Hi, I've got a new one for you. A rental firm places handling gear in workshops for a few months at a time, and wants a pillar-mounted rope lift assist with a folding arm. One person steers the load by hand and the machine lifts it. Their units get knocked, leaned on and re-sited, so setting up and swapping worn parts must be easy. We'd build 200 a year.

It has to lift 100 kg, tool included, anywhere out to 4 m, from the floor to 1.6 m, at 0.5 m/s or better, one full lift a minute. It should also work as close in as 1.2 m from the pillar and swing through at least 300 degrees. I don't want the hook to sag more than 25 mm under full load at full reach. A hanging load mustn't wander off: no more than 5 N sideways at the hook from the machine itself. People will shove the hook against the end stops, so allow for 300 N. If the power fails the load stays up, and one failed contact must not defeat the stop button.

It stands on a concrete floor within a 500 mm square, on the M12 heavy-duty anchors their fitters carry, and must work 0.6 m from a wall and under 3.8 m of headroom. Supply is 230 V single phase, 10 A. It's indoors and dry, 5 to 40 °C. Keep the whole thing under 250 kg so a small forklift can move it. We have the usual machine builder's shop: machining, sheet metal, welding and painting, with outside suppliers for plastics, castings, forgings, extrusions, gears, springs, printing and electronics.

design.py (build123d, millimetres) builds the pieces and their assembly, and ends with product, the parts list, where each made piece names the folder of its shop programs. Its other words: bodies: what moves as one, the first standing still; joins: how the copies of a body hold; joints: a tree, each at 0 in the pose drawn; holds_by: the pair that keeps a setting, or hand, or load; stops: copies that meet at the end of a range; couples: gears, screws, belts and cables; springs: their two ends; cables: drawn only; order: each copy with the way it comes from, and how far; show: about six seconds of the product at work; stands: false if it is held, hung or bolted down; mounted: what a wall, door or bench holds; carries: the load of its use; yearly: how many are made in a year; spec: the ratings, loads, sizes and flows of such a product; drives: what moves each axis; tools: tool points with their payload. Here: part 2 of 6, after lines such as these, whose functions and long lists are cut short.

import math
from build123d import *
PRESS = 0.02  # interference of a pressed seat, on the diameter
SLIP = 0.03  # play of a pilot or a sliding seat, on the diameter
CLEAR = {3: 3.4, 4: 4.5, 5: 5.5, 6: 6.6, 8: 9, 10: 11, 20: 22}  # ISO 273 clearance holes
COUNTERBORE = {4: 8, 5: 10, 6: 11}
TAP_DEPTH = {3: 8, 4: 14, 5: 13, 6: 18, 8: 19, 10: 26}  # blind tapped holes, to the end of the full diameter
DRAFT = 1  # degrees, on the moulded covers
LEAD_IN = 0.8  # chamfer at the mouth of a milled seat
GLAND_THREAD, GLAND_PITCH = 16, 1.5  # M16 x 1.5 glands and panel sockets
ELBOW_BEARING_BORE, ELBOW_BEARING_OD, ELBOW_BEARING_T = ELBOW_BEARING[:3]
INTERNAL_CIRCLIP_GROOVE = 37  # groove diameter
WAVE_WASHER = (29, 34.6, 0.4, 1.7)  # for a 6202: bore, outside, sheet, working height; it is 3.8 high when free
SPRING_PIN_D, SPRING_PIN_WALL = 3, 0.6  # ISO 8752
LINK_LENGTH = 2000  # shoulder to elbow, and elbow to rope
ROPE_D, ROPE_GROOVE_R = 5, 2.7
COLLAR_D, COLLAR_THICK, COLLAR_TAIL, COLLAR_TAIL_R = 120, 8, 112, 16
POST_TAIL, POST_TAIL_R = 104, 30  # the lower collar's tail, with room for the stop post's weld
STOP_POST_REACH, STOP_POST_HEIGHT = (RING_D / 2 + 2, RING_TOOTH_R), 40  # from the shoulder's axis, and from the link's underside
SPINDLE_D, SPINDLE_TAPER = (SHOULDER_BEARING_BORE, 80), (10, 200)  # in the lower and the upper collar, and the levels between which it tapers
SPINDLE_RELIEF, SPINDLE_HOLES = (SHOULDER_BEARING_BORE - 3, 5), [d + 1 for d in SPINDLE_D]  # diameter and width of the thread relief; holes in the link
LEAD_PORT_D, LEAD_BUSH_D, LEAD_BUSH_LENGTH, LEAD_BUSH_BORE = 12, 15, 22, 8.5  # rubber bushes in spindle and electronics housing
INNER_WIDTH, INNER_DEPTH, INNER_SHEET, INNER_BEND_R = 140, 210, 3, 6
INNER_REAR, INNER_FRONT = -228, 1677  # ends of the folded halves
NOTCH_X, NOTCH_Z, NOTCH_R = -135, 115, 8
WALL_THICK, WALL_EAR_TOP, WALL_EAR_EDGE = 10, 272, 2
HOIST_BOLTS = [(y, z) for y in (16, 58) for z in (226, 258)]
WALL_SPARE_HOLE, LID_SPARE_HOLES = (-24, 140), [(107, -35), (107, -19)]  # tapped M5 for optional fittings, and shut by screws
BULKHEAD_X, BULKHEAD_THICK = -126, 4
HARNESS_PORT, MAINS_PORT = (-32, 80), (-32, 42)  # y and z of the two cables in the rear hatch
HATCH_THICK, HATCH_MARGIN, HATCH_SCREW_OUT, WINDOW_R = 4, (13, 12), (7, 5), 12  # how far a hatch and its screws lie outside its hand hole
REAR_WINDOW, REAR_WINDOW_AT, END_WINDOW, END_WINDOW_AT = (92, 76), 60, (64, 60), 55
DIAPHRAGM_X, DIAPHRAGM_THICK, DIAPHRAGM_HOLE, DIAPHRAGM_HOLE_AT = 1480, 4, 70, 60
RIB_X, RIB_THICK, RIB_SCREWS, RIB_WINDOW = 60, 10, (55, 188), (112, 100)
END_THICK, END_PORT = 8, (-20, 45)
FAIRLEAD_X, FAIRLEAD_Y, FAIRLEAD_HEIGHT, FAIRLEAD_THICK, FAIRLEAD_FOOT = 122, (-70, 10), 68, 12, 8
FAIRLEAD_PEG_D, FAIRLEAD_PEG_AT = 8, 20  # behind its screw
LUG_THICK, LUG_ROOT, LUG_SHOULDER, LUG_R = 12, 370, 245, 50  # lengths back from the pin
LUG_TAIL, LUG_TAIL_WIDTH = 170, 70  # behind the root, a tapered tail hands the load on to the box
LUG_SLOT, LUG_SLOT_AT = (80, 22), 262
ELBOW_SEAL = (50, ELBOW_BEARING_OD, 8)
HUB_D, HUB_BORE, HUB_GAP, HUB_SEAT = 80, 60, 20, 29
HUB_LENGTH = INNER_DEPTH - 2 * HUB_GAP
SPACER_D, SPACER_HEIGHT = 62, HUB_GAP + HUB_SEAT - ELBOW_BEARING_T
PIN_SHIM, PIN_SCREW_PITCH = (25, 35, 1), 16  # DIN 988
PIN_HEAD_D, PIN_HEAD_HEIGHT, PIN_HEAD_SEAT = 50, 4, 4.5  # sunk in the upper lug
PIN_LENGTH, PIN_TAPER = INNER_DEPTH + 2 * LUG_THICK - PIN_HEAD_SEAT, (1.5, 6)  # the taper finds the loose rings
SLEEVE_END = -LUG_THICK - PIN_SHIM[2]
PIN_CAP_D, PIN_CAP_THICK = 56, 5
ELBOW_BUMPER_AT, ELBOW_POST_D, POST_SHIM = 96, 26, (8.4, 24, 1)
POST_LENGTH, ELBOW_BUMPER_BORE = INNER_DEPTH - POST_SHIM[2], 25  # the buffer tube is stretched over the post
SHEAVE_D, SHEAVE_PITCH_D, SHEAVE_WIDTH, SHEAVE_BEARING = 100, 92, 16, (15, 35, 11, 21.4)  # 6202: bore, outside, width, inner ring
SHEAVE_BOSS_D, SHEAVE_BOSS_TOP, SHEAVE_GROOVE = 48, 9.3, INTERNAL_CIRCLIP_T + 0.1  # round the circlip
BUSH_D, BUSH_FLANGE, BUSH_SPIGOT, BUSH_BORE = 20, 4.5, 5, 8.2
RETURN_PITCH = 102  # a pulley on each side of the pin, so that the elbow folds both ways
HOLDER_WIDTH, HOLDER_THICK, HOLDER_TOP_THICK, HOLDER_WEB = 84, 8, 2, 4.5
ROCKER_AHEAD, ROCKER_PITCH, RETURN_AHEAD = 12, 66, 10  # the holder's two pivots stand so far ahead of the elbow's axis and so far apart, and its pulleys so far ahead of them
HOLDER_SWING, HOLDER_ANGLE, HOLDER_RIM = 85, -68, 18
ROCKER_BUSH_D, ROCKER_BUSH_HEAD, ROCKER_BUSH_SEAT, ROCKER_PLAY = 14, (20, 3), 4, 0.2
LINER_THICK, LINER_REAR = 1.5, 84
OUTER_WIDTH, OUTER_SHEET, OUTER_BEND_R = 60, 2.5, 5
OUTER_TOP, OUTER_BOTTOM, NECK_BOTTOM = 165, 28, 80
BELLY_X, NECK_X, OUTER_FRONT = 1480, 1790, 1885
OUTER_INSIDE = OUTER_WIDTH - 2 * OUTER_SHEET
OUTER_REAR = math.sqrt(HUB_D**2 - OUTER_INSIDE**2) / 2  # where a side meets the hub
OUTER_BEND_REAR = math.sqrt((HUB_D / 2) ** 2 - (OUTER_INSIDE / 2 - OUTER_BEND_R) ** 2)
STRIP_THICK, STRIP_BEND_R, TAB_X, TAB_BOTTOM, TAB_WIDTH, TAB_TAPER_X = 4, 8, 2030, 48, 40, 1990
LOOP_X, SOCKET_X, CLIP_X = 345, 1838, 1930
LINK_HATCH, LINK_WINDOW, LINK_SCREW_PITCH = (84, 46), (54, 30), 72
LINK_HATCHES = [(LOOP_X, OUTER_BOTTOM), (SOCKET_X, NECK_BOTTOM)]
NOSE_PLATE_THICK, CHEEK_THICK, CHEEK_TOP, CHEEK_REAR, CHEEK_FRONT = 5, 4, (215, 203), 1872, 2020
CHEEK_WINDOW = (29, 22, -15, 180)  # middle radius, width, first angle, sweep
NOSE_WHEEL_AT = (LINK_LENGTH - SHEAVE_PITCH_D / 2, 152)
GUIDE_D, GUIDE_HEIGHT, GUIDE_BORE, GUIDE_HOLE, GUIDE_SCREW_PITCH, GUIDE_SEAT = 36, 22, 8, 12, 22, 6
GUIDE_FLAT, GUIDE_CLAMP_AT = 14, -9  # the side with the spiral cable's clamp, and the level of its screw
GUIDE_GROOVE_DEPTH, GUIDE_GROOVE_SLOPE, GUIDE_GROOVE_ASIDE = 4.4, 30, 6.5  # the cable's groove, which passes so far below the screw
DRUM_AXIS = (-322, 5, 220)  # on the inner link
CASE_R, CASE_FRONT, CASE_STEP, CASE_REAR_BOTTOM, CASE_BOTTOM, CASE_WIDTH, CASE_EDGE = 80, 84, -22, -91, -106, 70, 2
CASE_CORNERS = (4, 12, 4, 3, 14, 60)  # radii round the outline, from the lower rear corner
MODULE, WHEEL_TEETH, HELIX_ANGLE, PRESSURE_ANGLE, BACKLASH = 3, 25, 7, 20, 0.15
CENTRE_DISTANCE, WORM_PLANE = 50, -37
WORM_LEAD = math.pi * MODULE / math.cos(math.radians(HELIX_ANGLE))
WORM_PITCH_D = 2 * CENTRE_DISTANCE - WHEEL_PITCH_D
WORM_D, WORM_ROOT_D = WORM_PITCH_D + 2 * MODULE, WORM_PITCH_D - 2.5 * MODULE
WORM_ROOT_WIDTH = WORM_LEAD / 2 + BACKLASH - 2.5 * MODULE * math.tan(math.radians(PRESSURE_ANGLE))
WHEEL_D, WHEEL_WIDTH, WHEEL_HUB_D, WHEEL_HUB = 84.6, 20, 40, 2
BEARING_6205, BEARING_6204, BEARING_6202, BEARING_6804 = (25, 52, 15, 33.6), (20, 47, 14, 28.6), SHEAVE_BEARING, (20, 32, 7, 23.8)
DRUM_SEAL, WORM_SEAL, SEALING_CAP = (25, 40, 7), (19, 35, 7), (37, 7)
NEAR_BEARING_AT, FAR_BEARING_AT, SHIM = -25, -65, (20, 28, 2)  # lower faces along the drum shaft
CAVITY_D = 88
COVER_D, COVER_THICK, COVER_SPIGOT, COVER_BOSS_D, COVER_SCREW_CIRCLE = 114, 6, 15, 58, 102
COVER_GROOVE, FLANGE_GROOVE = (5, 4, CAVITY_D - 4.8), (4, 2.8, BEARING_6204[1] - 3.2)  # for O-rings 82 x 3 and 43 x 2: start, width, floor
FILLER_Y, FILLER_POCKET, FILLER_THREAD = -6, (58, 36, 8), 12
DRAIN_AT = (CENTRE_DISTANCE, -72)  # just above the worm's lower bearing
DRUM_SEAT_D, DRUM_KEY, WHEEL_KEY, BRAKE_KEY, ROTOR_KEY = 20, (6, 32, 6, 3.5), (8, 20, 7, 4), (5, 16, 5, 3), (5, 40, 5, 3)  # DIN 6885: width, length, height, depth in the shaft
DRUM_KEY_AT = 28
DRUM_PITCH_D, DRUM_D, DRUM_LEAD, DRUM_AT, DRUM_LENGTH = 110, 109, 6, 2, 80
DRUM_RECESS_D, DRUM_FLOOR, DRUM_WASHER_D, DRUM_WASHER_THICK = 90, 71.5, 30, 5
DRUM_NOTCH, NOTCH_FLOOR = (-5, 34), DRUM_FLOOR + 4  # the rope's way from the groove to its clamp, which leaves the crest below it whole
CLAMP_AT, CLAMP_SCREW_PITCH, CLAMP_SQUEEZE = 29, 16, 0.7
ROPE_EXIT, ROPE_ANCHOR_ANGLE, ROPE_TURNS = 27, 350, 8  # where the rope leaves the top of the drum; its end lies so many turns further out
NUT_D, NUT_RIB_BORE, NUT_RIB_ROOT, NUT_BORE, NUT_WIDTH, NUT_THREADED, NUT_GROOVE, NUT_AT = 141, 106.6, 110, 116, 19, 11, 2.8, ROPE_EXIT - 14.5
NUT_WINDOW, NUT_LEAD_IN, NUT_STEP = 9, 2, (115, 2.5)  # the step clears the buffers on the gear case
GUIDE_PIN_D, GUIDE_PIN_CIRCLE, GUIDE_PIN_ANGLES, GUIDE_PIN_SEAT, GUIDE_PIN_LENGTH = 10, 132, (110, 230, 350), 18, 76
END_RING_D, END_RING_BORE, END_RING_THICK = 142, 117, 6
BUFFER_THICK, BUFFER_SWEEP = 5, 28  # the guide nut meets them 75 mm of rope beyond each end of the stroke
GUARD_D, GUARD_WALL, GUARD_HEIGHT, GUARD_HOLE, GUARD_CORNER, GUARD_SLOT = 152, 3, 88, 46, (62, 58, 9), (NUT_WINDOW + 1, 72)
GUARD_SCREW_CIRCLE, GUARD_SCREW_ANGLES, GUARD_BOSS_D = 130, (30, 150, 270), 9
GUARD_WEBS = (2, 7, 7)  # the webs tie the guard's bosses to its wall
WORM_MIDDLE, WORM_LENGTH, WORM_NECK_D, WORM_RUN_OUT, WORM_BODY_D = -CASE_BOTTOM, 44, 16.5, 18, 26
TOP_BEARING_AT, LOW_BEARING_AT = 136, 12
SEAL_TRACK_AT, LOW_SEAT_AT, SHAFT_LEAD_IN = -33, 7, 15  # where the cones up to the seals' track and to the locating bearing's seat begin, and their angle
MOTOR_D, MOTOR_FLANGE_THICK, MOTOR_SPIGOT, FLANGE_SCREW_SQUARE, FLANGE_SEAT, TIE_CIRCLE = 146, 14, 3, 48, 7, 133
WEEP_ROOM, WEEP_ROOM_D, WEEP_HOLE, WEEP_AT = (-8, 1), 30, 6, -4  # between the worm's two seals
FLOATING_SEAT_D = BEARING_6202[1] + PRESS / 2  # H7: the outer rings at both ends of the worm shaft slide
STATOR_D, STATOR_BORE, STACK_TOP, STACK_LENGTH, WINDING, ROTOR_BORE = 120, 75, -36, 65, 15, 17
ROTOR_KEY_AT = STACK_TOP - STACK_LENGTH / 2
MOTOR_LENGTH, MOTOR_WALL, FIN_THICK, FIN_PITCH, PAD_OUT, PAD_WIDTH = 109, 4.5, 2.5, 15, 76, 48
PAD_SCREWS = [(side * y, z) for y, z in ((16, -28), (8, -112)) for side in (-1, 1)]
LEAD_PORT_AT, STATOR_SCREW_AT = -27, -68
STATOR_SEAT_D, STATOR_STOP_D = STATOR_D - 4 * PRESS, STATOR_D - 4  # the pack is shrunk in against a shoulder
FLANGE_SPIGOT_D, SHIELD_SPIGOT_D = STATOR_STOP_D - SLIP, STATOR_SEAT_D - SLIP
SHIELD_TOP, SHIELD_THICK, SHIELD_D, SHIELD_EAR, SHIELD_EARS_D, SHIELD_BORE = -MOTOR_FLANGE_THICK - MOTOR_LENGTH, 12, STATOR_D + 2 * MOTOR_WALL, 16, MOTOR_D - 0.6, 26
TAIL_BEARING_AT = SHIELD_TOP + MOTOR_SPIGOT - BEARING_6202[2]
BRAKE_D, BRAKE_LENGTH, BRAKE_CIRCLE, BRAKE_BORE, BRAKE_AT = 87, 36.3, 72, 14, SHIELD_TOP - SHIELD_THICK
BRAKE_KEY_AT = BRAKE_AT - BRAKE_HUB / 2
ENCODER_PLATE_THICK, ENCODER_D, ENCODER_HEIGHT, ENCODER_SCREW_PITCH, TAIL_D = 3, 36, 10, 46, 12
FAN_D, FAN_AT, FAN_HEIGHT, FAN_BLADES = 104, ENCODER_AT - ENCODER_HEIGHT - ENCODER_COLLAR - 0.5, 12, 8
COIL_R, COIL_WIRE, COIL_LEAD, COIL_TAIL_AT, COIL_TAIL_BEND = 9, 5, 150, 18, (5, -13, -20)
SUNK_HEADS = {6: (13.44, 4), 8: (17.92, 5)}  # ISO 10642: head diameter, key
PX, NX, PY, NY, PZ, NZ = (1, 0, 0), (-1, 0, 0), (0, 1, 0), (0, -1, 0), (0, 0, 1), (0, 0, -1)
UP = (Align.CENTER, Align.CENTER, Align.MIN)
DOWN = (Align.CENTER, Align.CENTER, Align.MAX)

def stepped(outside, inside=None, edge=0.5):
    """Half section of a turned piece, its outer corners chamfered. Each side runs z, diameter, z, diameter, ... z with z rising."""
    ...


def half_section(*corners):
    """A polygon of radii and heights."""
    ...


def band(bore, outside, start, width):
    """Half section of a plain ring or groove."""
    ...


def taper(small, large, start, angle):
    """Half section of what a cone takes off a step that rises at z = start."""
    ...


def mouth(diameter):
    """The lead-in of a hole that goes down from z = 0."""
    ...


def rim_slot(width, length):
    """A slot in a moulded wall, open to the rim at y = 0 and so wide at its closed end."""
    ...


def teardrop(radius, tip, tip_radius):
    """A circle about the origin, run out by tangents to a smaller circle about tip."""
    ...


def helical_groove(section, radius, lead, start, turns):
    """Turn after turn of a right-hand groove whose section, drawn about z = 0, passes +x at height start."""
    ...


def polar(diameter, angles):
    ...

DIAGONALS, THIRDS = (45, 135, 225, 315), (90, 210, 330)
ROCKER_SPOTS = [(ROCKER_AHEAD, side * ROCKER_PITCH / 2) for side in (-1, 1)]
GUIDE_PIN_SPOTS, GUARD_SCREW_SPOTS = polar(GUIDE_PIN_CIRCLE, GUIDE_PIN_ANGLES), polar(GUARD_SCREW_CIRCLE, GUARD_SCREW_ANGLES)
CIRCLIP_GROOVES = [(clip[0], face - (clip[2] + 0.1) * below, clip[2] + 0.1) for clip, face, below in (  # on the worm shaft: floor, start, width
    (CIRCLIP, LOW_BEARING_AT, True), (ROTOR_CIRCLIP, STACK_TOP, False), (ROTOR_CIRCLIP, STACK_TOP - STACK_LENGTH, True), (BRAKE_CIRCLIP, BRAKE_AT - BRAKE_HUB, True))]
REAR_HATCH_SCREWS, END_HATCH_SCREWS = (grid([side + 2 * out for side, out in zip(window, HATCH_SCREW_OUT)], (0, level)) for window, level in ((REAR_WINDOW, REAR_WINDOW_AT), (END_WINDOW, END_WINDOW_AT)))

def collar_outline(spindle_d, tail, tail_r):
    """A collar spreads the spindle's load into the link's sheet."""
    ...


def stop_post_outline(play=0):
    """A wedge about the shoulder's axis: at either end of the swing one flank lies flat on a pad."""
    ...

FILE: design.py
def make_lower_collar():
    """The stop post stands in its tail, under the link's bulkhead."""
    with BuildPart() as collar:
        extrude(collar_outline(SPINDLE_D[0], POST_TAIL, POST_TAIL_R), COLLAR_THICK)
        extrude(stop_post_outline(0.2), COLLAR_THICK, mode=Mode.SUBTRACT)
    return collar.part


def make_upper_collar():
    """Its tail carries the fairlead."""
    with BuildPart() as collar:
        extrude(collar_outline(SPINDLE_D[1], COLLAR_TAIL, COLLAR_TAIL_R), COLLAR_THICK)
        with Locations((COLLAR_TAIL, 0)):
            Hole(8 / 2)
        with Locations((COLLAR_TAIL - FAIRLEAD_PEG_AT, 0)):
            Hole(FAIRLEAD_PEG_D / 2)
    return collar.part


def make_stop_post():
    """Goes through the lower collar and is welded to it all round. 1200 N m puts 11 kN on it, and bends it with 130 MPa."""
    with BuildPart() as post:
        extrude(stop_post_outline(), -STOP_POST_HEIGHT)
    return post.part


# ======== Inner link
def inner_half(side):
    """A channel with its web at y = side * half the width; two of them are butt-welded along the top and the bottom."""
    with BuildPart() as half:
        with BuildSketch(Plane.YZ.offset(INNER_REAR)):
            with Locations((0, INNER_DEPTH / 2)):
                RectangleRounded(INNER_WIDTH, INNER_DEPTH, INNER_BEND_R + INNER_SHEET)
                RectangleRounded(INNER_WIDTH - 2 * INNER_SHEET, INNER_DEPTH - 2 * INNER_SHEET, INNER_BEND_R, mode=Mode.SUBTRACT)
        extrude(amount=INNER_FRONT - INNER_REAR)
        split(bisect_by=Plane.XZ, keep=Keep.TOP if side < 0 else Keep.BOTTOM)
        with BuildSketch(Plane.XZ):
            with Locations((NOTCH_X, NOTCH_Z)):
                RectangleRounded(INNER_DEPTH, INNER_DEPTH, NOTCH_R, align=(Align.MAX, Align.MAX))
            if side < 0:
                with Locations(*[(RIB_X, z) for z in RIB_SCREWS]):
                    Circle(CLEAR[6] / 2)
        extrude(amount=INNER_WIDTH, both=True, mode=Mode.SUBTRACT)
        for level, hole in zip((0, INNER_DEPTH), SPINDLE_HOLES):
            with Locations((0, 0, level)):
                Hole(hole / 2, 2 * INNER_SHEET)
        with Locations((COLLAR_TAIL, 0, INNER_DEPTH)):
            Hole(CLEAR[8] / 2, 2 * INNER_SHEET)  # for the tip of the fairlead's screw
    return half.part


def make_inner_right_half():
    return inner_half(-1)


def make_inner_left_half():
    return inner_half(1)


def make_rear_wall():
    """Closes the link's overhang; the gear case is bolted to its ear. x is the link's y."""
    with BuildPart() as wall:
        with BuildSketch() as outline:
            Polygon((-INNER_WIDTH / 2, NOTCH_Z), (INNER_WIDTH / 2, NOTCH_Z), (INNER_WIDTH / 2, WALL_EAR_TOP), (WALL_EAR_EDGE, WALL_EAR_TOP),
                    (WALL_EAR_EDGE, INNER_DEPTH), (-INNER_WIDTH / 2, INNER_DEPTH), align=None)
            fillet(outline.vertices().filter_by(lambda v: v.Y > NOTCH_Z + 1), INNER_BEND_R + INNER_SHEET)
            with Locations(*HOIST_BOLTS):
                Circle(CLEAR[8] / 2, mode=Mode.SUBTRACT)
            with Locations(WALL_SPARE_HOLE):
                Circle(5 / 2, mode=Mode.SUBTRACT)
        extrude(amount=WALL_THICK)
    return wall.part


def inner_section():
    """What fits inside the box."""
    with BuildSketch() as section:
        with Locations((0, INNER_DEPTH / 2)):
            RectangleRounded(INNER_WIDTH - 2 * INNER_SHEET, INNER_DEPTH - 2 * INNER_SHEET, INNER_BEND_R + 1)
    return section.sketch


def make_bulkhead():
    """Its hand hole reaches the spindle's port."""
    with BuildPart() as bulkhead:
        with BuildSketch():
            add(inner_section())
            with Locations((0, REAR_WINDOW_AT)):
                RectangleRounded(*REAR_WINDOW, WINDOW_R, mode=Mode.SUBTRACT)
            with Locations(*REAR_HATCH_SCREWS):
                Circle(5 / 2, mode=Mode.SUBTRACT)
        extrude(amount=BULKHEAD_THICK)
    return bulkhead.part


def hatch(window, level, screws, ports):
    """Closes a hand hole of the inner link and carries the glands."""
    with BuildPart() as plate:
        with BuildSketch():
            with Locations((0, level)):
                RectangleRounded(*[side + 2 * margin for side, margin in zip(window, HATCH_MARGIN)], 6)
            with Locations(*screws):
                Circle(CLEAR[5] / 2, mode=Mode.SUBTRACT)
            with Locations(*ports):
                Circle(GLAND_THREAD / 2, mode=Mode.SUBTRACT)
        extrude(amount=HATCH_THICK)
    return plate.part


def make_rear_hatch():
    return hatch(REAR_WINDOW, REAR_WINDOW_AT, REAR_HATCH_SCREWS, [HARNESS_PORT, MAINS_PORT])


def make_elbow_hatch():
    return hatch(END_WINDOW, END_WINDOW_AT, END_HATCH_SCREWS, [END_PORT])


def make_diaphragm():
    """Keeps the box square where the lugs' tails end; it is welded through the open end."""
    with BuildPart() as diaphragm:
        with BuildSketch():
            add(inner_section())
            with Locations((0, DIAPHRAGM_HOLE_AT)):
                Circle(DIAPHRAGM_HOLE / 2, mode=Mode.SUBTRACT)
        extrude(amount=DIAPHRAGM_THICK)
    return diaphragm.part


def make_rib():
    """Stiffens the box ahead of the spindle. It is welded into the left half; the right half, which closes the box, is screwed to it."""
    with BuildPart() as rib:
        with BuildSketch():
            add(inner_section())
            with Locations((0, sum(RIB_SCREWS) / 2)):
                RectangleRounded(*RIB_WINDOW, 15, mode=Mode.SUBTRACT)
        extrude(amount=RIB_THICK)
        with Locations(*[Pos(INNER_SHEET - INNER_WIDTH / 2, z, RIB_THICK / 2) * Rot(0, -90, 0) for z in RIB_SCREWS]):
            Hole(6 / 2, TAP_DEPTH[6])
    return rib.part


def make_end_plate():
    with BuildPart() as plate:
        with BuildSketch():
            with Locations((0, INNER_DEPTH / 2)):
                RectangleRounded(INNER_WIDTH, INNER_DEPTH, 4)
            with Locations((0, END_WINDOW_AT)):
                RectangleRounded(*END_WINDOW, WINDOW_R, mode=Mode.SUBTRACT)
            with Locations(*END_HATCH_SCREWS):
                Circle(5 / 2, mode=Mode.SUBTRACT)
        extrude(amount=END_THICK)
    return plate.part


def make_fairlead():
    """Keeps a slack rope on top of the link; a peg keeps it square. Built about its screw."""
    middle, width = sum(FAIRLEAD_Y) / 2, FAIRLEAD_Y[1] - FAIRLEAD_Y[0]
    with BuildPart() as fairlead:
        with BuildSketch(Plane.YZ.offset(FAIRLEAD_X - COLLAR_TAIL)):
            with Locations((middle, FAIRLEAD_HEIGHT / 2)):
                RectangleRounded(width, FAIRLEAD_HEIGHT, 10)
            with Locations((middle, FAIRLEAD_HEIGHT - 18)):
                SlotOverall(width - 14, 22, mode=Mode.SUBTRACT)
        extrude(amount=FAIRLEAD_THICK)
        chamfer(fairlead.edges().filter_by(Plane.YZ), 1.5)
        with BuildSketch():
            with Locations((FAIRLEAD_X - COLLAR_TAIL + 4, 0)):
                RectangleRounded(FAIRLEAD_X - COLLAR_TAIL + FAIRLEAD_PEG_AT + 10, 20, 3, align=(Align.MAX, Align.CENTER))
        extrude(amount=FAIRLEAD_FOOT)
        with Locations((-FAIRLEAD_PEG_AT, 0)):
            Cylinder(FAIRLEAD_PEG_D / 2 - 0.3, COLLAR_THICK - 2, align=DOWN)
        Hole(CLEAR[8] / 2)
    return fairlead.part


# ======== Elbow
def lug_outline():
    """About the elbow pin."""
    with BuildSketch() as outline:
        add(teardrop(INNER_WIDTH / 2, (LUG_SHOULDER, 0), LUG_R).moved(Pos(-LUG_SHOULDER, 0)))
        side = [(-LUG_SHOULDER, INNER_WIDTH / 2), (-LUG_ROOT, INNER_WIDTH / 2), (-LUG_ROOT - LUG_TAIL, LUG_TAIL_WIDTH / 2)]
        Polygon(*side, *[(x, -y) for x, y in side[::-1]], align=None)
        fillet(outline.vertices().group_by(Axis.X)[0], 25)
    return outline.sketch


def make_lower_lug():
    """The elbow's sleeve slides in its bore, so the gap between the lugs has no say in the bearings' preload."""
    with BuildPart() as lug:
        extrude(lug_outline(), LUG_THICK)
        with BuildSketch():
            with Locations((-LUG_SLOT_AT, 0)):
                SlotOverall(*LUG_SLOT, rotation=90)  # for the harness loop
        extrude(amount=LUG_THICK, mode=Mode.SUBTRACT)
        with Locations(Rot(180, 0, 0)):
            Hole(ELBOW_SEAL[0] / 2)
            mouth(ELBOW_SEAL[0])
            with Locations((-ELBOW_BUMPER_AT, 0)):
                CounterSinkHole(CLEAR[8] / 2, SUNK_HEADS[8][0] / 2, counter_sink_angle=90)
    return lug.part


def make_upper_lug():
    """The pin's head lies sunk in it, between the seats of the pulley holder's two bushes."""
    with BuildPart() as lug:
        extrude(lug_outline(), LUG_THICK)
        with Locations((0, 0, LUG_THICK)):
            CounterBoreHole(ELBOW_BEARING_BORE / 2, PIN_HEAD_D / 2 + 0.25, PIN_HEAD_SEAT)
            with Locations((0, 0, -PIN_HEAD_SEAT)):
                mouth(ELBOW_BEARING_BORE)
            with Locations(*ROCKER_SPOTS):
                CounterBoreHole(6 / 2, ROCKER_BUSH_D / 2, ROCKER_BUSH_SEAT)
            with Locations((-ELBOW_BUMPER_AT, 0)):
                CounterSinkHole(CLEAR[8] / 2, SUNK_HEADS[8][0] / 2, counter_sink_angle=90)
    return lug.part


def make_elbow_post():
    """Shimmed and screwed between the two lugs; the outer link meets its sleeve at each end of the fold."""
    with BuildPart() as post:
        revolve(stepped([0, ELBOW_POST_D, POST_LENGTH], edge=1), Axis.Z)
        with Locations(Pos(0, 0, POST_LENGTH), Rot(180, 0, 0)):
            Hole(8 / 2, TAP_DEPTH[8])
    return post.part


def hub_section(seat):
    return stepped([0, HUB_D, HUB_LENGTH], [0, seat, HUB_SEAT, HUB_BORE, HUB_LENGTH - HUB_SEAT, seat, HUB_LENGTH], 1)


def make_elbow_hub():
    with BuildPart() as hub:
        revolve(hub_section(ELBOW_BEARING_OD - PRESS), Axis.Z)
    return hub.part


def make_elbow_spacer():
    """From the upper lug to its bearing's inner ring; the seal runs on it."""
    with BuildPart() as spacer:
        revolve(stepped([0, SPACER_D, HUB_GAP - 2, ELBOW_SEAL[0], SPACER_HEIGHT], [0, ELBOW_BEARING_BORE + 0.1, SPACER_HEIGHT]), Axis.Z)
    return spacer.part


def make_elbow_sleeve():
    """Goes in through the lower lug, from the pin's cap to the lower bearing's inner ring; the seal runs on it."""
    with BuildPart() as sleeve:
        revolve(stepped([SLEEVE_END, ELBOW_SEAL[0] - SLIP, SPACER_HEIGHT], [SLEEVE_END, ELBOW_BEARING_BORE, SPACER_HEIGHT], LEAD_IN), Axis.Z)
    return sleeve.part


def make_elbow_pin():
    shank = ELBOW_BEARING_BORE - SLIP
    with BuildPart() as pin:
        revolve(stepped([-PIN_LENGTH, shank, 0, PIN_HEAD_D, PIN_HEAD_HEIGHT]), Axis.Z)
        revolve(half_section((shank / 2 - PIN_TAPER[0], -PIN_LENGTH), (shank / 2, -PIN_LENGTH), (shank / 2, PIN_TAPER[1] - PIN_LENGTH)), Axis.Z, mode=Mode.SUBTRACT)
        with Locations(Pos(0, 0, -PIN_LENGTH) * Rot(180, 0, 0)), GridLocations(PIN_SCREW_PITCH, 0, 2, 1):
            Hole(8 / 2, TAP_DEPTH[8])
    return pin.part


def make_pin_cap():
    """Screwed down on the pin's end, it pushes the sleeve up; the shim under it is chosen to preload the elbow's bearings."""
    with BuildPart() as cap:
        with BuildSketch():
            Circle(PIN_CAP_D / 2)
            with GridLocations(PIN_SCREW_PITCH, 0, 2, 1):
                Circle(CLEAR[8] / 2, mode=Mode.SUBTRACT)
        extrude(amount=PIN_CAP_THICK)
    return cap.part


def holder_slot(side, width):
    """The way that one bush takes through the holder while this rocks about the other."""
    with BuildSketch() as slot:
        with BuildLine(mode=Mode.PRIVATE):
            arc = CenterArc((-RETURN_AHEAD, -side * ROCKER_PITCH / 2), ROCKER_PITCH, 90 * side, -side * HOLDER_SWING)
        SlotArc(arc, width)
    return slot.sketch


def holder_outline():
    """About the middle between the pulleys."""
    with BuildSketch() as outline:
        SlotCenterToCenter(RETURN_PITCH, HOLDER_WIDTH, rotation=90)
        with Locations((-RETURN_AHEAD, 0)):
            RectangleRounded(ROCKER_PITCH + HOLDER_RIM, ROCKER_PITCH + 2 * HOLDER_RIM, HOLDER_RIM, align=(Align.MIN, Align.CENTER))
        fillet(outline.vertices().filter_by(lambda v: abs(v.X - HOLDER_WIDTH / 2) < 1), HOLDER_RIM / 2)
    return outline.sketch


def make_pulley_holder():
    """Rocks about the bush on the outside of the fold, while the other runs along its slot. The loaded pulley thus swings back behind the pin,
    and at every fold the rope leaves it on a line within 5 mm of the elbow's axis: 100 kg turn the elbow with under 5 N m, and it needs no brake."""
    with BuildPart() as holder:
        extrude(holder_outline(), HOLDER_THICK)
        for side in (-1, 1):
            extrude(holder_slot(side, ROCKER_BUSH_D + ROCKER_PLAY), HOLDER_THICK, dir=PZ, mode=Mode.SUBTRACT)
            extrude(Pos(0, 0, HOLDER_WEB) * holder_slot(side, ROCKER_BUSH_HEAD[0] + 1), HOLDER_THICK, dir=PZ, mode=Mode.SUBTRACT)
        with GridLocations(0, RETURN_PITCH, 1, 2):
            Hole(8 / 2)
    return holder.part


def make_holder_bush():
    """A greased pivot of the pulley holder, whose head keeps it down. Built from the top of the lug."""
    neck = LINER_THICK + HOLDER_WEB + ROCKER_PLAY
    with BuildPart() as bush:
        revolve(stepped([-ROCKER_BUSH_SEAT, ROCKER_BUSH_D - SLIP, neck, ROCKER_BUSH_HEAD[0], neck + ROCKER_BUSH_HEAD[1]]), Axis.Z)
        with Locations((0, 0, neck + ROCKER_BUSH_HEAD[1])):
            CounterSinkHole(CLEAR[6] / 2, SUNK_HEADS[6][0] / 2, counter_sink_angle=90)
    return bush.part


def make_holder_liner():
    """The holder slides on it; the two bushes keep it on the lug. Built about the elbow pin."""
    with BuildPart() as liner:
        with BuildSketch() as outline:
            add(lug_outline())
            Rectangle(2 * LINER_REAR, INNER_WIDTH, mode=Mode.INTERSECT)
            fillet(outline.vertices().group_by(Axis.X)[0], 8)
            with Locations(*ROCKER_SPOTS):
                Circle((ROCKER_BUSH_D + ROCKER_PLAY) / 2, mode=Mode.SUBTRACT)
        extrude(amount=LINER_THICK)
    return liner.part


def make_pulley_cover():
    with BuildPart() as cover:
        with BuildSketch():
            SlotCenterToCenter(RETURN_PITCH, SHEAVE_D + 2, rotation=90)
            with GridLocations(0, RETURN_PITCH, 1, 2):
                Circle(CLEAR[8] / 2, mode=Mode.SUBTRACT)
        extrude(amount=HOLDER_TOP_THICK)
    return cover.part


def make_sheave():
    """Return pulley and nose wheel; its bearing is pressed in between a shoulder and a circlip."""
    seat, side = SHEAVE_BEARING[1] - 4 * PRESS, SHEAVE_BEARING[2] / 2
    with BuildPart() as sheave:
        revolve(stepped([-SHEAVE_WIDTH / 2, SHEAVE_D, SHEAVE_WIDTH / 2, SHEAVE_BOSS_D, SHEAVE_BOSS_TOP], [-SHEAVE_WIDTH / 2, SHEAVE_BEARING[1] - 5, -side, seat, SHEAVE_BOSS_TOP]), Axis.Z)
        revolve(band(seat - 1, INTERNAL_CIRCLIP_GROOVE, side, SHEAVE_GROOVE), Axis.Z, mode=Mode.SUBTRACT)
        with BuildSketch(Plane.XZ):
            with Locations(((SHEAVE_PITCH_D - ROPE_D) / 2, 0)):
                SlotOverall(SHEAVE_D / 4, 2 * ROPE_GROOVE_R, align=(Align.MIN, Align.CENTER))
        revolve(axis=Axis.Z, mode=Mode.SUBTRACT)
    return sheave.part


def make_sheave_bush():
    """Two of these centre a sheave's bearing on its screw and clamp its inner ring."""
    with BuildPart() as bush:
        revolve(stepped([-BUSH_SPIGOT, SHEAVE_BEARING[0] - PRESS, 0, BUSH_D, BUSH_FLANGE], [-BUSH_SPIGOT, BUSH_BORE, BUSH_FLANGE], 0.3), Axis.Z)
    return bush.part


# ======== Outer link
def outer_side_outline(top):
    """The fish-bellied side, from its lower edge up to top."""
    return [(OUTER_REAR, OUTER_BOTTOM), (BELLY_X, OUTER_BOTTOM), (NECK_X, NECK_BOTTOM), (OUTER_FRONT, NECK_BOTTOM), (OUTER_FRONT, top), (OUTER_REAR, top)]


def outer_half(side):
    """A side with half of the top folded over."""
    bend_start = OUTER_TOP - OUTER_BEND_R - OUTER_SHEET
    with BuildPart() as half:
        with BuildSketch(Plane.YZ):
            RectangleRounded(OUTER_WIDTH, 2 * OUTER_TOP, OUTER_BEND_R + OUTER_SHEET)
            RectangleRounded(OUTER_INSIDE, 2 * (OUTER_TOP - OUTER_SHEET), OUTER_BEND_R, mode=Mode.SUBTRACT)
        extrude(amount=OUTER_FRONT)
        split(bisect_by=Plane.XZ, keep=Keep.TOP if side < 0 else Keep.BOTTOM)
        with BuildSketch(Plane.XZ):
            Polygon(*outer_side_outline(OUTER_TOP + 1), align=None)
            with Locations((0, bend_start)):
                Rectangle(OUTER_BEND_REAR, OUTER_TOP, align=(Align.MIN, Align.MIN), mode=Mode.SUBTRACT)
        extrude(amount=OUTER_WIDTH, both=True, mode=Mode.INTERSECT)
        with Locations((0, 0, bend_start)):
            Cylinder(HUB_D / 2, OUTER_TOP, align=UP, mode=Mode.SUBTRACT)
    return half.part


def make_outer_right_half():
    return outer_half(-1)


def make_outer_left_half():
    return outer_half(1)


def make_bottom_strip():
    """Closes the outer link from below, runs on under the nose and ends in a tab that shields the spiral cable."""
    rise = STRIP_THICK * math.tan(math.atan2(NECK_BOTTOM - OUTER_BOTTOM, NECK_X - BELLY_X) / 2)
    with BuildPart() as strip:
        with BuildSketch(Plane.XZ) as edge_view:
            under = [(BELLY_X, OUTER_BOTTOM), (NECK_X, NECK_BOTTOM), (TAB_X - STRIP_THICK, NECK_BOTTOM)]
            over = [(BELLY_X - rise, OUTER_BOTTOM + STRIP_THICK), (NECK_X - rise, NECK_BOTTOM + STRIP_THICK), (TAB_X, NECK_BOTTOM + STRIP_THICK)]
            Polygon((OUTER_REAR, OUTER_BOTTOM), *under, (TAB_X - STRIP_THICK, TAB_BOTTOM), (TAB_X, TAB_BOTTOM), *over[::-1], (OUTER_REAR, OUTER_BOTTOM + STRIP_THICK), align=None)
            for corners, radius in (([over[0], *under[1:]], STRIP_BEND_R), ([under[0], *over[1:]], STRIP_BEND_R + STRIP_THICK)):
                fillet([edge_view.vertices().sort_by_distance(corner)[0] for corner in corners], radius)
        extrude(amount=OUTER_INSIDE / 2, both=True)
        with BuildSketch():
            plan = [(0, OUTER_INSIDE / 2), (OUTER_FRONT + NOSE_PLATE_THICK, OUTER_INSIDE / 2), (TAB_TAPER_X, TAB_WIDTH / 2), (TAB_X, TAB_WIDTH / 2)]
            Polygon(*[(x, -y) for x, y in plan], *plan[::-1], align=None)
            Circle(HUB_D / 2, mode=Mode.SUBTRACT)
            with Locations(*[(x, 0) for x, _ in LINK_HATCHES]):
                RectangleRounded(*LINK_WINDOW, WINDOW_R, mode=Mode.SUBTRACT)
                with GridLocations(LINK_SCREW_PITCH, 0, 2, 1):
                    Circle(5 / 2, mode=Mode.SUBTRACT)
            with Locations((LINK_LENGTH, 0)):
                Circle(GUIDE_HOLE / 2, mode=Mode.SUBTRACT)
                with GridLocations(GUIDE_SCREW_PITCH, 0, 2, 1):
                    Circle(4 / 2, mode=Mode.SUBTRACT)
            with Locations((CLIP_X, 0)):
                Circle(4 / 2, mode=Mode.SUBTRACT)
        extrude(amount=OUTER_TOP, mode=Mode.INTERSECT)
    return strip.part


def make_link_hatch():
    """Closes a hand hole under the outer link, and carries the loop's gland or the nose socket."""
    with BuildPart() as plate:
        with BuildSketch():
            RectangleRounded(*LINK_HATCH, 6)
            Circle(GLAND_THREAD / 2, mode=Mode.SUBTRACT)
            with GridLocations(LINK_SCREW_PITCH, 0, 2, 1):
                Circle(CLEAR[5] / 2, mode=Mode.SUBTRACT)
        extrude(amount=HATCH_THICK)
    return plate.part


def make_nose_plate():
    with BuildPart() as plate:
        with BuildSketch() as outline:
            Rectangle(OUTER_WIDTH, OUTER_TOP - NECK_BOTTOM - STRIP_THICK, align=(Align.CENTER, Align.MIN))
            fillet(outline.vertices().group_by(Axis.Y)[-1], OUTER_BEND_R + OUTER_SHEET)
        extrude(amount=NOSE_PLATE_THICK)
    return plate.part


def make_nose_cheek():
    """Stands on the bottom strip and hooks over the link's end. Built about the wheel's axle."""
    foot, front = NECK_BOTTOM + STRIP_THICK, OUTER_FRONT + NOSE_PLATE_THICK
    radius, width, first, sweep_angle = CHEEK_WINDOW
    with BuildPart() as cheek:
        with BuildSketch() as outline:
            corners = [(front, foot), (CHEEK_FRONT - 2, foot), (CHEEK_FRONT - 12, CHEEK_TOP[1]), (CHEEK_REAR, CHEEK_TOP[0]), (CHEEK_REAR, OUTER_TOP), (front, OUTER_TOP)]
            Polygon(*[(x - NOSE_WHEEL_AT[0], z - NOSE_WHEEL_AT[1]) for x, z in corners], align=None)
            fillet(outline.vertices().sort_by(Axis.Y)[-2], 36)
            fillet(outline.vertices().sort_by(Axis.Y)[-1], 8)
            with BuildLine(mode=Mode.PRIVATE):
                window = CenterArc((0, 0), radius, first, sweep_angle)
            SlotArc(window, width, mode=Mode.SUBTRACT)
            Circle(BUSH_BORE / 2 + 0.1, mode=Mode.SUBTRACT)
        extrude(amount=CHEEK_THICK)
    return cheek.part


def guide_groove(along, depth=0):
    """A point on the middle of the cable's groove in the rope guide, so deep under its flat."""
    return tuple((Pos(0, depth - GUIDE_FLAT, GUIDE_CLAMP_AT) * Rot(0, GUIDE_GROOVE_SLOPE, 0) * Pos(along, 0, -GUIDE_GROOVE_ASIDE)).position)


def make_rope_guide():
    """Leads the rope out under the nose. The spiral cable hangs from it: a washer squeezes its upper end into a slanted groove."""
    with BuildPart() as guide:
        revolve(stepped([-GUIDE_HEIGHT, GUIDE_D, 0], [-GUIDE_HEIGHT, GUIDE_BORE, 0], 1), Axis.Z)
        with Locations(Pos(0, 0, -GUIDE_HEIGHT) * Rot(180, 0, 0)), GridLocations(GUIDE_SCREW_PITCH, 0, 2, 1):
            CounterBoreHole(CLEAR[4] / 2, COUNTERBORE[4] / 2, GUIDE_SEAT)
        split(bisect_by=Plane.XZ.offset(GUIDE_FLAT), keep=Keep.BOTTOM)
        with Locations(Pos(guide_groove(0)) * Rot(0, GUIDE_GROOVE_SLOPE, 0)):
            Box(2 * GUIDE_D, 2 * GUIDE_GROOVE_DEPTH, COIL_WIRE, mode=Mode.SUBTRACT)
        with Locations(Pos(0, -GUIDE_FLAT, GUIDE_CLAMP_AT) * Rot(90, 0, 0)):
            Hole(4 / 2, GUIDE_FLAT)
    return guide.part


# ======== Worm gear
def case_outline():
    slant = CASE_REAR_BOTTOM - CASE_BOTTOM
    corners = [(-CASE_R, CASE_REAR_BOTTOM), (CASE_STEP, CASE_REAR_BOTTOM), (CASE_STEP + slant, CASE_BOTTOM), (CASE_FRONT, CASE_BOTTOM), (CASE_FRONT, CASE_R), (-CASE_R, CASE_R)]
    with BuildSketch() as outline:
        Polygon(*corners, align=None)
        for corner, radius in zip(corners, CASE_CORNERS):
            fillet(outline.vertices().sort_by_distance(corner)[0], radius)
    return outline.sketch

def make_gear_case():
    worm_axis = Pos(CENTRE_DISTANCE, CASE_BOTTOM, WORM_PLANE) * Rot(-90, 0, 0)
    with BuildPart() as case:
        extrude(case_outline(), -CASE_WIDTH)
        chamfer([e for face in case.faces().filter_by(Axis.Z) for e in face.edges()], CASE_EDGE)
        with Locations(Pos(0, 0, -CASE_WIDTH) * Rot(180, 0, 0)):
            Hole(CAVITY_D / 2, CASE_WIDTH + NEAR_BEARING_AT)
            Hole((BEARING_6205[1] - PRESS) / 2, CASE_WIDTH + NEAR_BEARING_AT + BEARING_6205[2])
            Hole(DRUM_SEAL[1] / 2)
            mouth(CAVITY_D)
            with Locations((0, 0, -CASE_WIDTH - NEAR_BEARING_AT)):
                mouth(BEARING_6205[1])
            with Locations(*polar(COVER_SCREW_CIRCLE, DIAGONALS)):
                Hole(5 / 2, TAP_DEPTH[5])
        mouth(DRUM_SEAL[1])
        with Locations(*GUIDE_PIN_SPOTS):
            Hole(GUIDE_PIN_D / 2, GUIDE_PIN_SEAT)
        with Locations(worm_axis * Rot(180, 0, 0)):
            Hole(FLOATING_SEAT_D / 2)
            Hole(BEARING_6204[1] / 2, LOW_BEARING_AT + BEARING_6204[2])
            mouth(BEARING_6204[1])
            with GridLocations(FLANGE_SCREW_SQUARE, FLANGE_SCREW_SQUARE, 2, 2):
                Hole(6 / 2, TAP_DEPTH[6])
        with Locations(worm_axis * Pos(0, 0, CASE_R - CASE_BOTTOM)):
            Hole(SEALING_CAP[0] / 2, CASE_R - CASE_BOTTOM - TOP_BEARING_AT - BEARING_6202[2])
            mouth(SEALING_CAP[0])
        with Locations(*[Pos(CASE_FRONT, z - DRUM_AXIS[2], DRUM_AXIS[1] - y) * Rot(0, 90, 0) for y, z in HOIST_BOLTS]):
            Hole(8 / 2, TAP_DEPTH[8])
        with BuildSketch(Plane((-CASE_R, FILLER_Y, WORM_PLANE), (0, 1, 0), (1, 0, 0))):
            SlotOverall(*FILLER_POCKET[:2])
        extrude(amount=FILLER_POCKET[2], mode=Mode.SUBTRACT)
        with Locations(Pos(-CASE_R, FILLER_Y, WORM_PLANE) * Rot(0, -90, 0)):
            Hole(9 / 2, CASE_R - CAVITY_D / 2 + 2)  # oil filler and level hole, M10 x 1
            Hole(10 / 2, FILLER_POCKET[2] + FILLER_THREAD)
        with Locations(Pos(0, CASE_R, WORM_PLANE) * Rot(-90, 0, 0)):
            Hole(9 / 2, CASE_R - CAVITY_D / 2 + 2)  # breather, M10 x 1
            Hole(10 / 2, FILLER_THREAD)
        with Locations(Pos(*DRAIN_AT, -CASE_WIDTH) * Rot(180, 0, 0)):
            Hole(9 / 2, CASE_WIDTH + WORM_PLANE)  # oil drain, M10 x 1
            Hole(10 / 2, FILLER_THREAD)
    return case.part


def make_gear_cover():
    """Closes the case behind the wheel and holds the drum shaft's far bearing."""
    seat = CASE_WIDTH + FAR_BEARING_AT
    with BuildPart() as cover:
        revolve(stepped([-COVER_THICK, COVER_D, 0, CAVITY_D - SLIP, COVER_SPIGOT, COVER_BOSS_D, seat + BEARING_6204[2]],
                        [-COVER_THICK, 0, seat - 2, BEARING_6204[1] - 9, seat, BEARING_6204[1] - PRESS, seat + BEARING_6204[2]]), Axis.Z)
        revolve(band(COVER_GROOVE[2], CAVITY_D + 1, *COVER_GROOVE[:2]), Axis.Z, mode=Mode.SUBTRACT)
        with Locations(*polar(COVER_SCREW_CIRCLE, DIAGONALS)):
            Hole(CLEAR[5] / 2)
    return cover.part


def keyway(key, diameter, middle):
    """The floor of a shaft's keyway, on its +x side."""
    with BuildSketch(Plane((diameter / 2 - key[3], 0, middle), (0, 0, 1), (1, 0, 0))) as floor:
        SlotOverall(key[1], key[0])
    return floor.sketch


def worm_steps():
    start, end = WORM_MIDDLE - WORM_LENGTH / 2, WORM_MIDDLE + WORM_LENGTH / 2
    return [FAN_AT - FAN_HEIGHT, TAIL_D, BRAKE_AT - BRAKE_LENGTH + 4, BRAKE_BORE - PRESS, BRAKE_AT + 1, BEARING_6202[0] + PRESS / 2, SHIELD_TOP + MOTOR_SPIGOT,
            ROTOR_BORE - PRESS, SEAL_TRACK_AT, WORM_SEAL[0], LOW_SEAT_AT, BEARING_6204[0] + PRESS / 2, LOW_BEARING_AT + BEARING_6204[2], WORM_BODY_D, start - WORM_RUN_OUT, WORM_NECK_D, start,
            WORM_D, end, WORM_NECK_D, TOP_BEARING_AT, BEARING_6202[0] + PRESS / 2, TOP_BEARING_AT + BEARING_6202[2]]


def worm_section(steps, edge=0.5):
    """Each seat is larger than all below it, so nothing is pressed over the seals' track, and the seals pass clear of the keyways."""
    section = stepped(steps, edge=edge)
    for k in map(steps.index, (SEAL_TRACK_AT, LOW_SEAT_AT)):
        section -= taper(steps[k - 1], steps[k + 1], steps[k], SHAFT_LEAD_IN)
    return section


def make_worm_shaft():
    """Motor shaft and single-start worm in one piece. The worm's flanks are cut, hardened and polished, not ground"""
    depth = (WORM_D - WORM_ROOT_D) / 2 + 0.5
    flare = depth * math.tan(math.radians(PRESSURE_ANGLE))
    with BuildPart() as shaft:
        revolve(worm_section(worm_steps()), Axis.Z)
        for floor, start, width in CIRCLIP_GROOVES:
            revolve(band(floor, WORM_BODY_D, start, width), Axis.Z, mode=Mode.SUBTRACT)
        extrude(keyway(ROTOR_KEY, ROTOR_BORE, ROTOR_KEY_AT), ROTOR_KEY[2], mode=Mode.SUBTRACT)
        extrude(keyway(BRAKE_KEY, BRAKE_BORE, BRAKE_KEY_AT), BRAKE_KEY[2], mode=Mode.SUBTRACT)
        with Locations(Pos(0, 0, FAN_AT - FAN_HEIGHT / 2) * Rot(0, 90, 0)):
            Hole(SPRING_PIN_D / 2)
        root, half = WORM_ROOT_D / 2, WORM_ROOT_WIDTH / 2
        gap = Plane.XZ * Face(Wire.make_polygon([(root, -half), (root + depth, -half - flare), (root + depth, half + flare), (root, half)]))
        for turn in helical_groove(gap, WORM_PITCH_D / 2, WORM_LEAD, WORM_MIDDLE - 3.5 * WORM_LEAD, 7):
            add(turn, mode=Mode.SUBTRACT)
    return shaft.part


def hub_keyway(key, bore):
    """How far a hub's keyway reaches from the axis."""
    return bore / 2 + key[2] - key[3] + 0.3


def make_drum_shaft():
    wheel_face, end = WORM_PLANE + WHEEL_WIDTH / 2, DRUM_AT + DRUM_FLOOR - 1
    wheel_back = wheel_face - WHEEL_WIDTH - WHEEL_HUB
    with BuildPart() as shaft:
        revolve(stepped([FAR_BEARING_AT, BEARING_6204[0] + PRESS / 2, wheel_back, BEARING_6205[0] - PRESS, wheel_face, BEARING_6205[3] - 1.6, NEAR_BEARING_AT,
                         BEARING_6205[0] + PRESS / 2, DRUM_AT, DRUM_SEAT_D - PRESS, end]), Axis.Z)
        for angle in (0, 180):
            extrude(keyway(WHEEL_KEY, BEARING_6205[0], (wheel_face + wheel_back) / 2).rotate(Axis.Z, angle), WHEEL_KEY[2], mode=Mode.SUBTRACT)
        extrude(keyway(DRUM_KEY, DRUM_SEAT_D, DRUM_KEY_AT), DRUM_KEY[2], mode=Mode.SUBTRACT)
        with Locations((0, 0, end)):
            Hole(10 / 2, TAP_DEPTH[10])
    return shaft.part


# ======== Drum
def drum_section():
    return stepped([0, DRUM_D, DRUM_LENGTH], [0, DRUM_SEAT_D, DRUM_FLOOR, DRUM_RECESS_D, DRUM_LENGTH])


def make_drum():
    with BuildPart() as drum:
        revolve(drum_section(), Axis.Z)
        centre = (DRUM_PITCH_D - ROPE_D) / 2 + ROPE_GROOVE_R
        groove = Plane.XZ * Pos(centre, 0) * Face(Wire.make_circle(ROPE_GROOVE_R))
        for turn in helical_groove(groove, centre, DRUM_LEAD, ROPE_EXIT - DRUM_AT - 5.25 * DRUM_LEAD, 15):
            add(turn, mode=Mode.SUBTRACT)
        Box(hub_keyway(DRUM_KEY, DRUM_SEAT_D), DRUM_KEY[0], 2 * DRUM_LENGTH, align=(Align.MIN, Align.CENTER, Align.CENTER), mode=Mode.SUBTRACT)
        with Locations((0, DRUM_NOTCH[0], NOTCH_FLOOR)):
            Box(DRUM_D, DRUM_NOTCH[1] - DRUM_NOTCH[0], DRUM_LENGTH, align=Align.MIN, mode=Mode.SUBTRACT)
        with Locations((0, CLAMP_AT, DRUM_FLOOR)), GridLocations(0, CLAMP_SCREW_PITCH, 1, 2):
            Hole(4 / 2, TAP_DEPTH[4])
    return drum.part


def make_drum_washer():
    """Clamps the drum against the shaft's shoulder."""
    with BuildPart() as washer:
        with BuildSketch():
            Circle(DRUM_WASHER_D / 2)
            Circle(CLEAR[10] / 2, mode=Mode.SUBTRACT)
        extrude(amount=DRUM_WASHER_THICK)
    return washer.part


def guide_nut_section():
    """A lead-in at each end takes the feather edge off the rib."""
    outside, sleeve, rib, step = NUT_D / 2, NUT_BORE / 2, NUT_RIB_BORE / 2, NUT_STEP[0] / 2
    return half_section((rib + NUT_LEAD_IN, 0), (step, 0), (step, NUT_STEP[1]), (outside, NUT_STEP[1]), (outside, NUT_WIDTH), (sleeve, NUT_WIDTH), (sleeve, NUT_THREADED),
                        (rib + NUT_LEAD_IN, NUT_THREADED), (rib, NUT_THREADED - NUT_LEAD_IN), (rib, NUT_LEAD_IN))


def guide_slot(angle):
    with BuildSketch() as slot:
        with Locations(Rot(0, 0, angle) * Pos(GUIDE_PIN_CIRCLE / 2 + GUIDE_PIN_D, 0)):
            SlotCenterToCenter(2 * GUIDE_PIN_D, GUIDE_PIN_D + 0.2)
    return slot.sketch


def rope_window():
    with BuildSketch(Plane.XY.offset(NUT_THREADED)) as window:
        with Locations((-NUT_WINDOW, DRUM_PITCH_D / 2)):
            SlotOverall(NUT_D / 2, NUT_WINDOW, align=(Align.MIN, Align.CENTER))
    return window.sketch


def make_guide_nut():
    """Its rib rides in the empty groove ahead of the rope; its sleeve keeps the last turn in place. It lands on three buffers at each end of its travel."""
    with BuildPart() as nut:
        revolve(guide_nut_section(), Axis.Z)
        room = band(NUT_RIB_BORE - 1, NUT_RIB_ROOT, -NUT_GROOVE / 2, NUT_GROOVE)  # for the drum's crest
        for turn in helical_groove(room, NUT_RIB_ROOT / 2, DRUM_LEAD, ROPE_EXIT - NUT_AT - 2.75 * DRUM_LEAD, 3):
            add(turn, mode=Mode.SUBTRACT)
        for angle in GUIDE_PIN_ANGLES:
            extrude(guide_slot(angle), NUT_WIDTH, mode=Mode.SUBTRACT)
        extrude(rope_window(), NUT_WIDTH, mode=Mode.SUBTRACT)
    return nut.part


def make_guide_pin():
    """Bonded into the gear case, it keeps the guide nut from turning; its tip carries the end ring."""
    with BuildPart() as pin:
        revolve(stepped([-GUIDE_PIN_SEAT, GUIDE_PIN_D - SLIP, 0, GUIDE_PIN_D, GUIDE_PIN_LENGTH]), Axis.Z)
        with Locations((0, 0, GUIDE_PIN_LENGTH)):
            Hole(5 / 2, TAP_DEPTH[5])
    return pin.part


def make_end_ring():
    """Ties the guide pins' tips and is the guide nut's lower stop; the guard is screwed to it, and takes no load."""
    with BuildPart() as ring:
        with BuildSketch():
            Circle(END_RING_D / 2)
            Circle(END_RING_BORE / 2, mode=Mode.SUBTRACT)
            with Locations(*GUIDE_PIN_SPOTS):
                Circle(CLEAR[5] / 2, mode=Mode.SUBTRACT)
            with Locations(*GUARD_SCREW_SPOTS):
                Circle(4 / 2, mode=Mode.SUBTRACT)
        extrude(amount=END_RING_THICK)
    return ring.part


def make_guide_buffer():
    """90 Shore A, astride a guide pin. Three give 1.2 mm, or 70 mm of rope, under the drive's peak, and so take the motor's run-out. Built about the drum's axis."""
    with BuildPart() as buffer:
        revolve(band(END_RING_BORE, NUT_D, 0, BUFFER_THICK).rotate(Axis.Z, -BUFFER_SWEEP / 2), Axis.Z, BUFFER_SWEEP)
        extrude(guide_slot(0), BUFFER_THICK, mode=Mode.SUBTRACT)
    return buffer.part


def guard_envelope(inset=0):
    *corner, corner_r = GUARD_CORNER
    with BuildPart() as envelope:
        extrude(teardrop(GUARD_D / 2 - inset, corner, corner_r - inset), GUARD_HEIGHT - inset, taper=DRAFT)
        fillet(envelope.faces().sort_by(Axis.Z)[-1].edges(), 1.5 * GUARD_WALL - inset)
    return envelope.part


def guard_slot():
    """The rope's way out."""
    with BuildPart() as slot:
        with BuildSketch(Plane.YZ.offset(GUARD_D / 2 - 15)):
            with Locations((DRUM_PITCH_D / 2 - 1, 0)):
                add(rim_slot(*GUARD_SLOT))
        extrude(amount=30)
    return slot.part


def make_drum_guard():
    """Its three bosses sit on the end ring."""
    with BuildPart() as guard:
        add(guard_envelope())
        add(guard_envelope(GUARD_WALL), mode=Mode.SUBTRACT)
        with BuildSketch(Plane.XY.offset(GUARD_HEIGHT - 1)):
            for angle, web in zip(GUARD_SCREW_ANGLES, GUARD_WEBS):
                with Locations(Rot(0, 0, angle) * Pos(GUARD_SCREW_CIRCLE / 2, 0)):
                    Circle(GUARD_BOSS_D / 2)
                    Rectangle(2 * GUARD_BOSS_D, web, align=(Align.MIN, Align.CENTER))
        extrude(amount=GUIDE_PIN_LENGTH + END_RING_THICK - GUARD_HEIGHT + 1, taper=DRAFT)
        add(guard_envelope(), mode=Mode.INTERSECT)
        with Locations(*GUARD_SCREW_SPOTS):
            Hole(CLEAR[4] / 2)
        Hole(GUARD_HOLE / 2)
        add(guard_slot(), mode=Mode.SUBTRACT)
    return guard.part


# ======== Motor
def make_motor_flange():
    """Joins the motor to the gear case and holds the worm's locating bearing in. Oil that passes the first seal runs out by the weep hole, clear of motor and brake."""
    foot = -MOTOR_FLANGE_THICK - MOTOR_SPIGOT
    with BuildPart() as flange:
        revolve(stepped([foot, FLANGE_SPIGOT_D, -MOTOR_FLANGE_THICK, MOTOR_D, 0, BEARING_6204[1] - SLIP, LOW_BEARING_AT],
                        [foot, WORM_SEAL[1], WEEP_ROOM[0], WEEP_ROOM_D, WEEP_ROOM[1], WORM_SEAL[1], LOW_BEARING_AT]), Axis.Z)
        revolve(band(FLANGE_GROOVE[2], BEARING_6204[1] + 1, *FLANGE_GROOVE[:2]), Axis.Z, mode=Mode.SUBTRACT)
        with Locations(Pos(0, 0, foot) * Rot(180, 0, 0)), GridLocations(FLANGE_SCREW_SQUARE, FLANGE_SCREW_SQUARE, 2, 2):
            CounterBoreHole(CLEAR[6] / 2, COUNTERBORE[6] / 2, FLANGE_SEAT)
        with Locations(*polar(TIE_CIRCLE, DIAGONALS)):
            Hole(6 / 2)
        with Locations(Pos(0, 0, WEEP_AT) * Rot(-90, 0, 0)):
            Cylinder(WEEP_HOLE / 2, MOTOR_D, align=UP, mode=Mode.SUBTRACT)
    return flange.part


def motor_section(bore):
    """The finned extrusion, with a pad for the electronics housing and four bosses for the tie screws."""
    with BuildSketch() as section:
        Circle(STATOR_D / 2 + MOTOR_WALL)
        with Locations(*[Rot(0, 0, a) * Pos(STATOR_D / 2, 0) for a in range(-150, 151, FIN_PITCH) if a % 90 != 45]):
            SlotOverall((MOTOR_D - STATOR_D) / 2, FIN_THICK, align=(Align.MIN, Align.CENTER))
        with Locations(*[Rot(0, 0, a) * Pos(TIE_CIRCLE / 2 - 5, 0) for a in DIAGONALS]):
            SlotCenterToCenter(10, 12)
        RectangleRounded(PAD_OUT, PAD_WIDTH, 2, align=(Align.MAX, Align.CENTER))
        Circle(bore / 2, mode=Mode.SUBTRACT)
        with Locations(*polar(TIE_CIRCLE, DIAGONALS)):
            Circle(7 / 2, mode=Mode.SUBTRACT)
    return section.sketch


def motor_bore_section():
    return stepped([-MOTOR_LENGTH, 2 * MOTOR_D, 0], [-MOTOR_LENGTH, STATOR_SEAT_D, STACK_TOP + MOTOR_FLANGE_THICK, STATOR_STOP_D, 0])


def make_motor_housing():
    """Built from its upper end down."""
    pad = Plane((-PAD_OUT, 0, MOTOR_FLANGE_THICK), (0, 1, 0), (1, 0, 0))
    with BuildPart() as housing:
        extrude(motor_section(STATOR_STOP_D - 2), -MOTOR_LENGTH)
        revolve(motor_bore_section(), Axis.Z, mode=Mode.INTERSECT)
        with BuildSketch(pad):
            with Locations(*PAD_SCREWS):
                Circle(5 / 2)
        extrude(amount=TAP_DEPTH[5], mode=Mode.SUBTRACT)
        with BuildSketch(pad):
            with Locations((0, LEAD_PORT_AT)):
                Circle(LEAD_PORT_D / 2)
            with Locations((0, STATOR_SCREW_AT)):
                Circle(5 / 2)  # a set screw holds the stator when the housing is hot
        extrude(amount=PAD_OUT / 2, mode=Mode.SUBTRACT)
    return housing.part


def shield_outline():
    """Cooling air passes between its ears."""
    with BuildSketch() as outline:
        Circle(SHIELD_D / 2)
        with Locations(*[Rot(0, 0, a) for a in (45, 90, 135)]):
            Rectangle(MOTOR_D, SHIELD_EAR)
        Circle(SHIELD_EARS_D / 2, mode=Mode.INTERSECT)
    return outline.sketch


def shield_section():
    return stepped([-SHIELD_THICK, MOTOR_D + 4, 0, SHIELD_SPIGOT_D, MOTOR_SPIGOT], [-SHIELD_THICK, SHIELD_BORE, TAIL_BEARING_AT - WAVE_WASHER[3] - SHIELD_TOP, FLOATING_SEAT_D, MOTOR_SPIGOT])
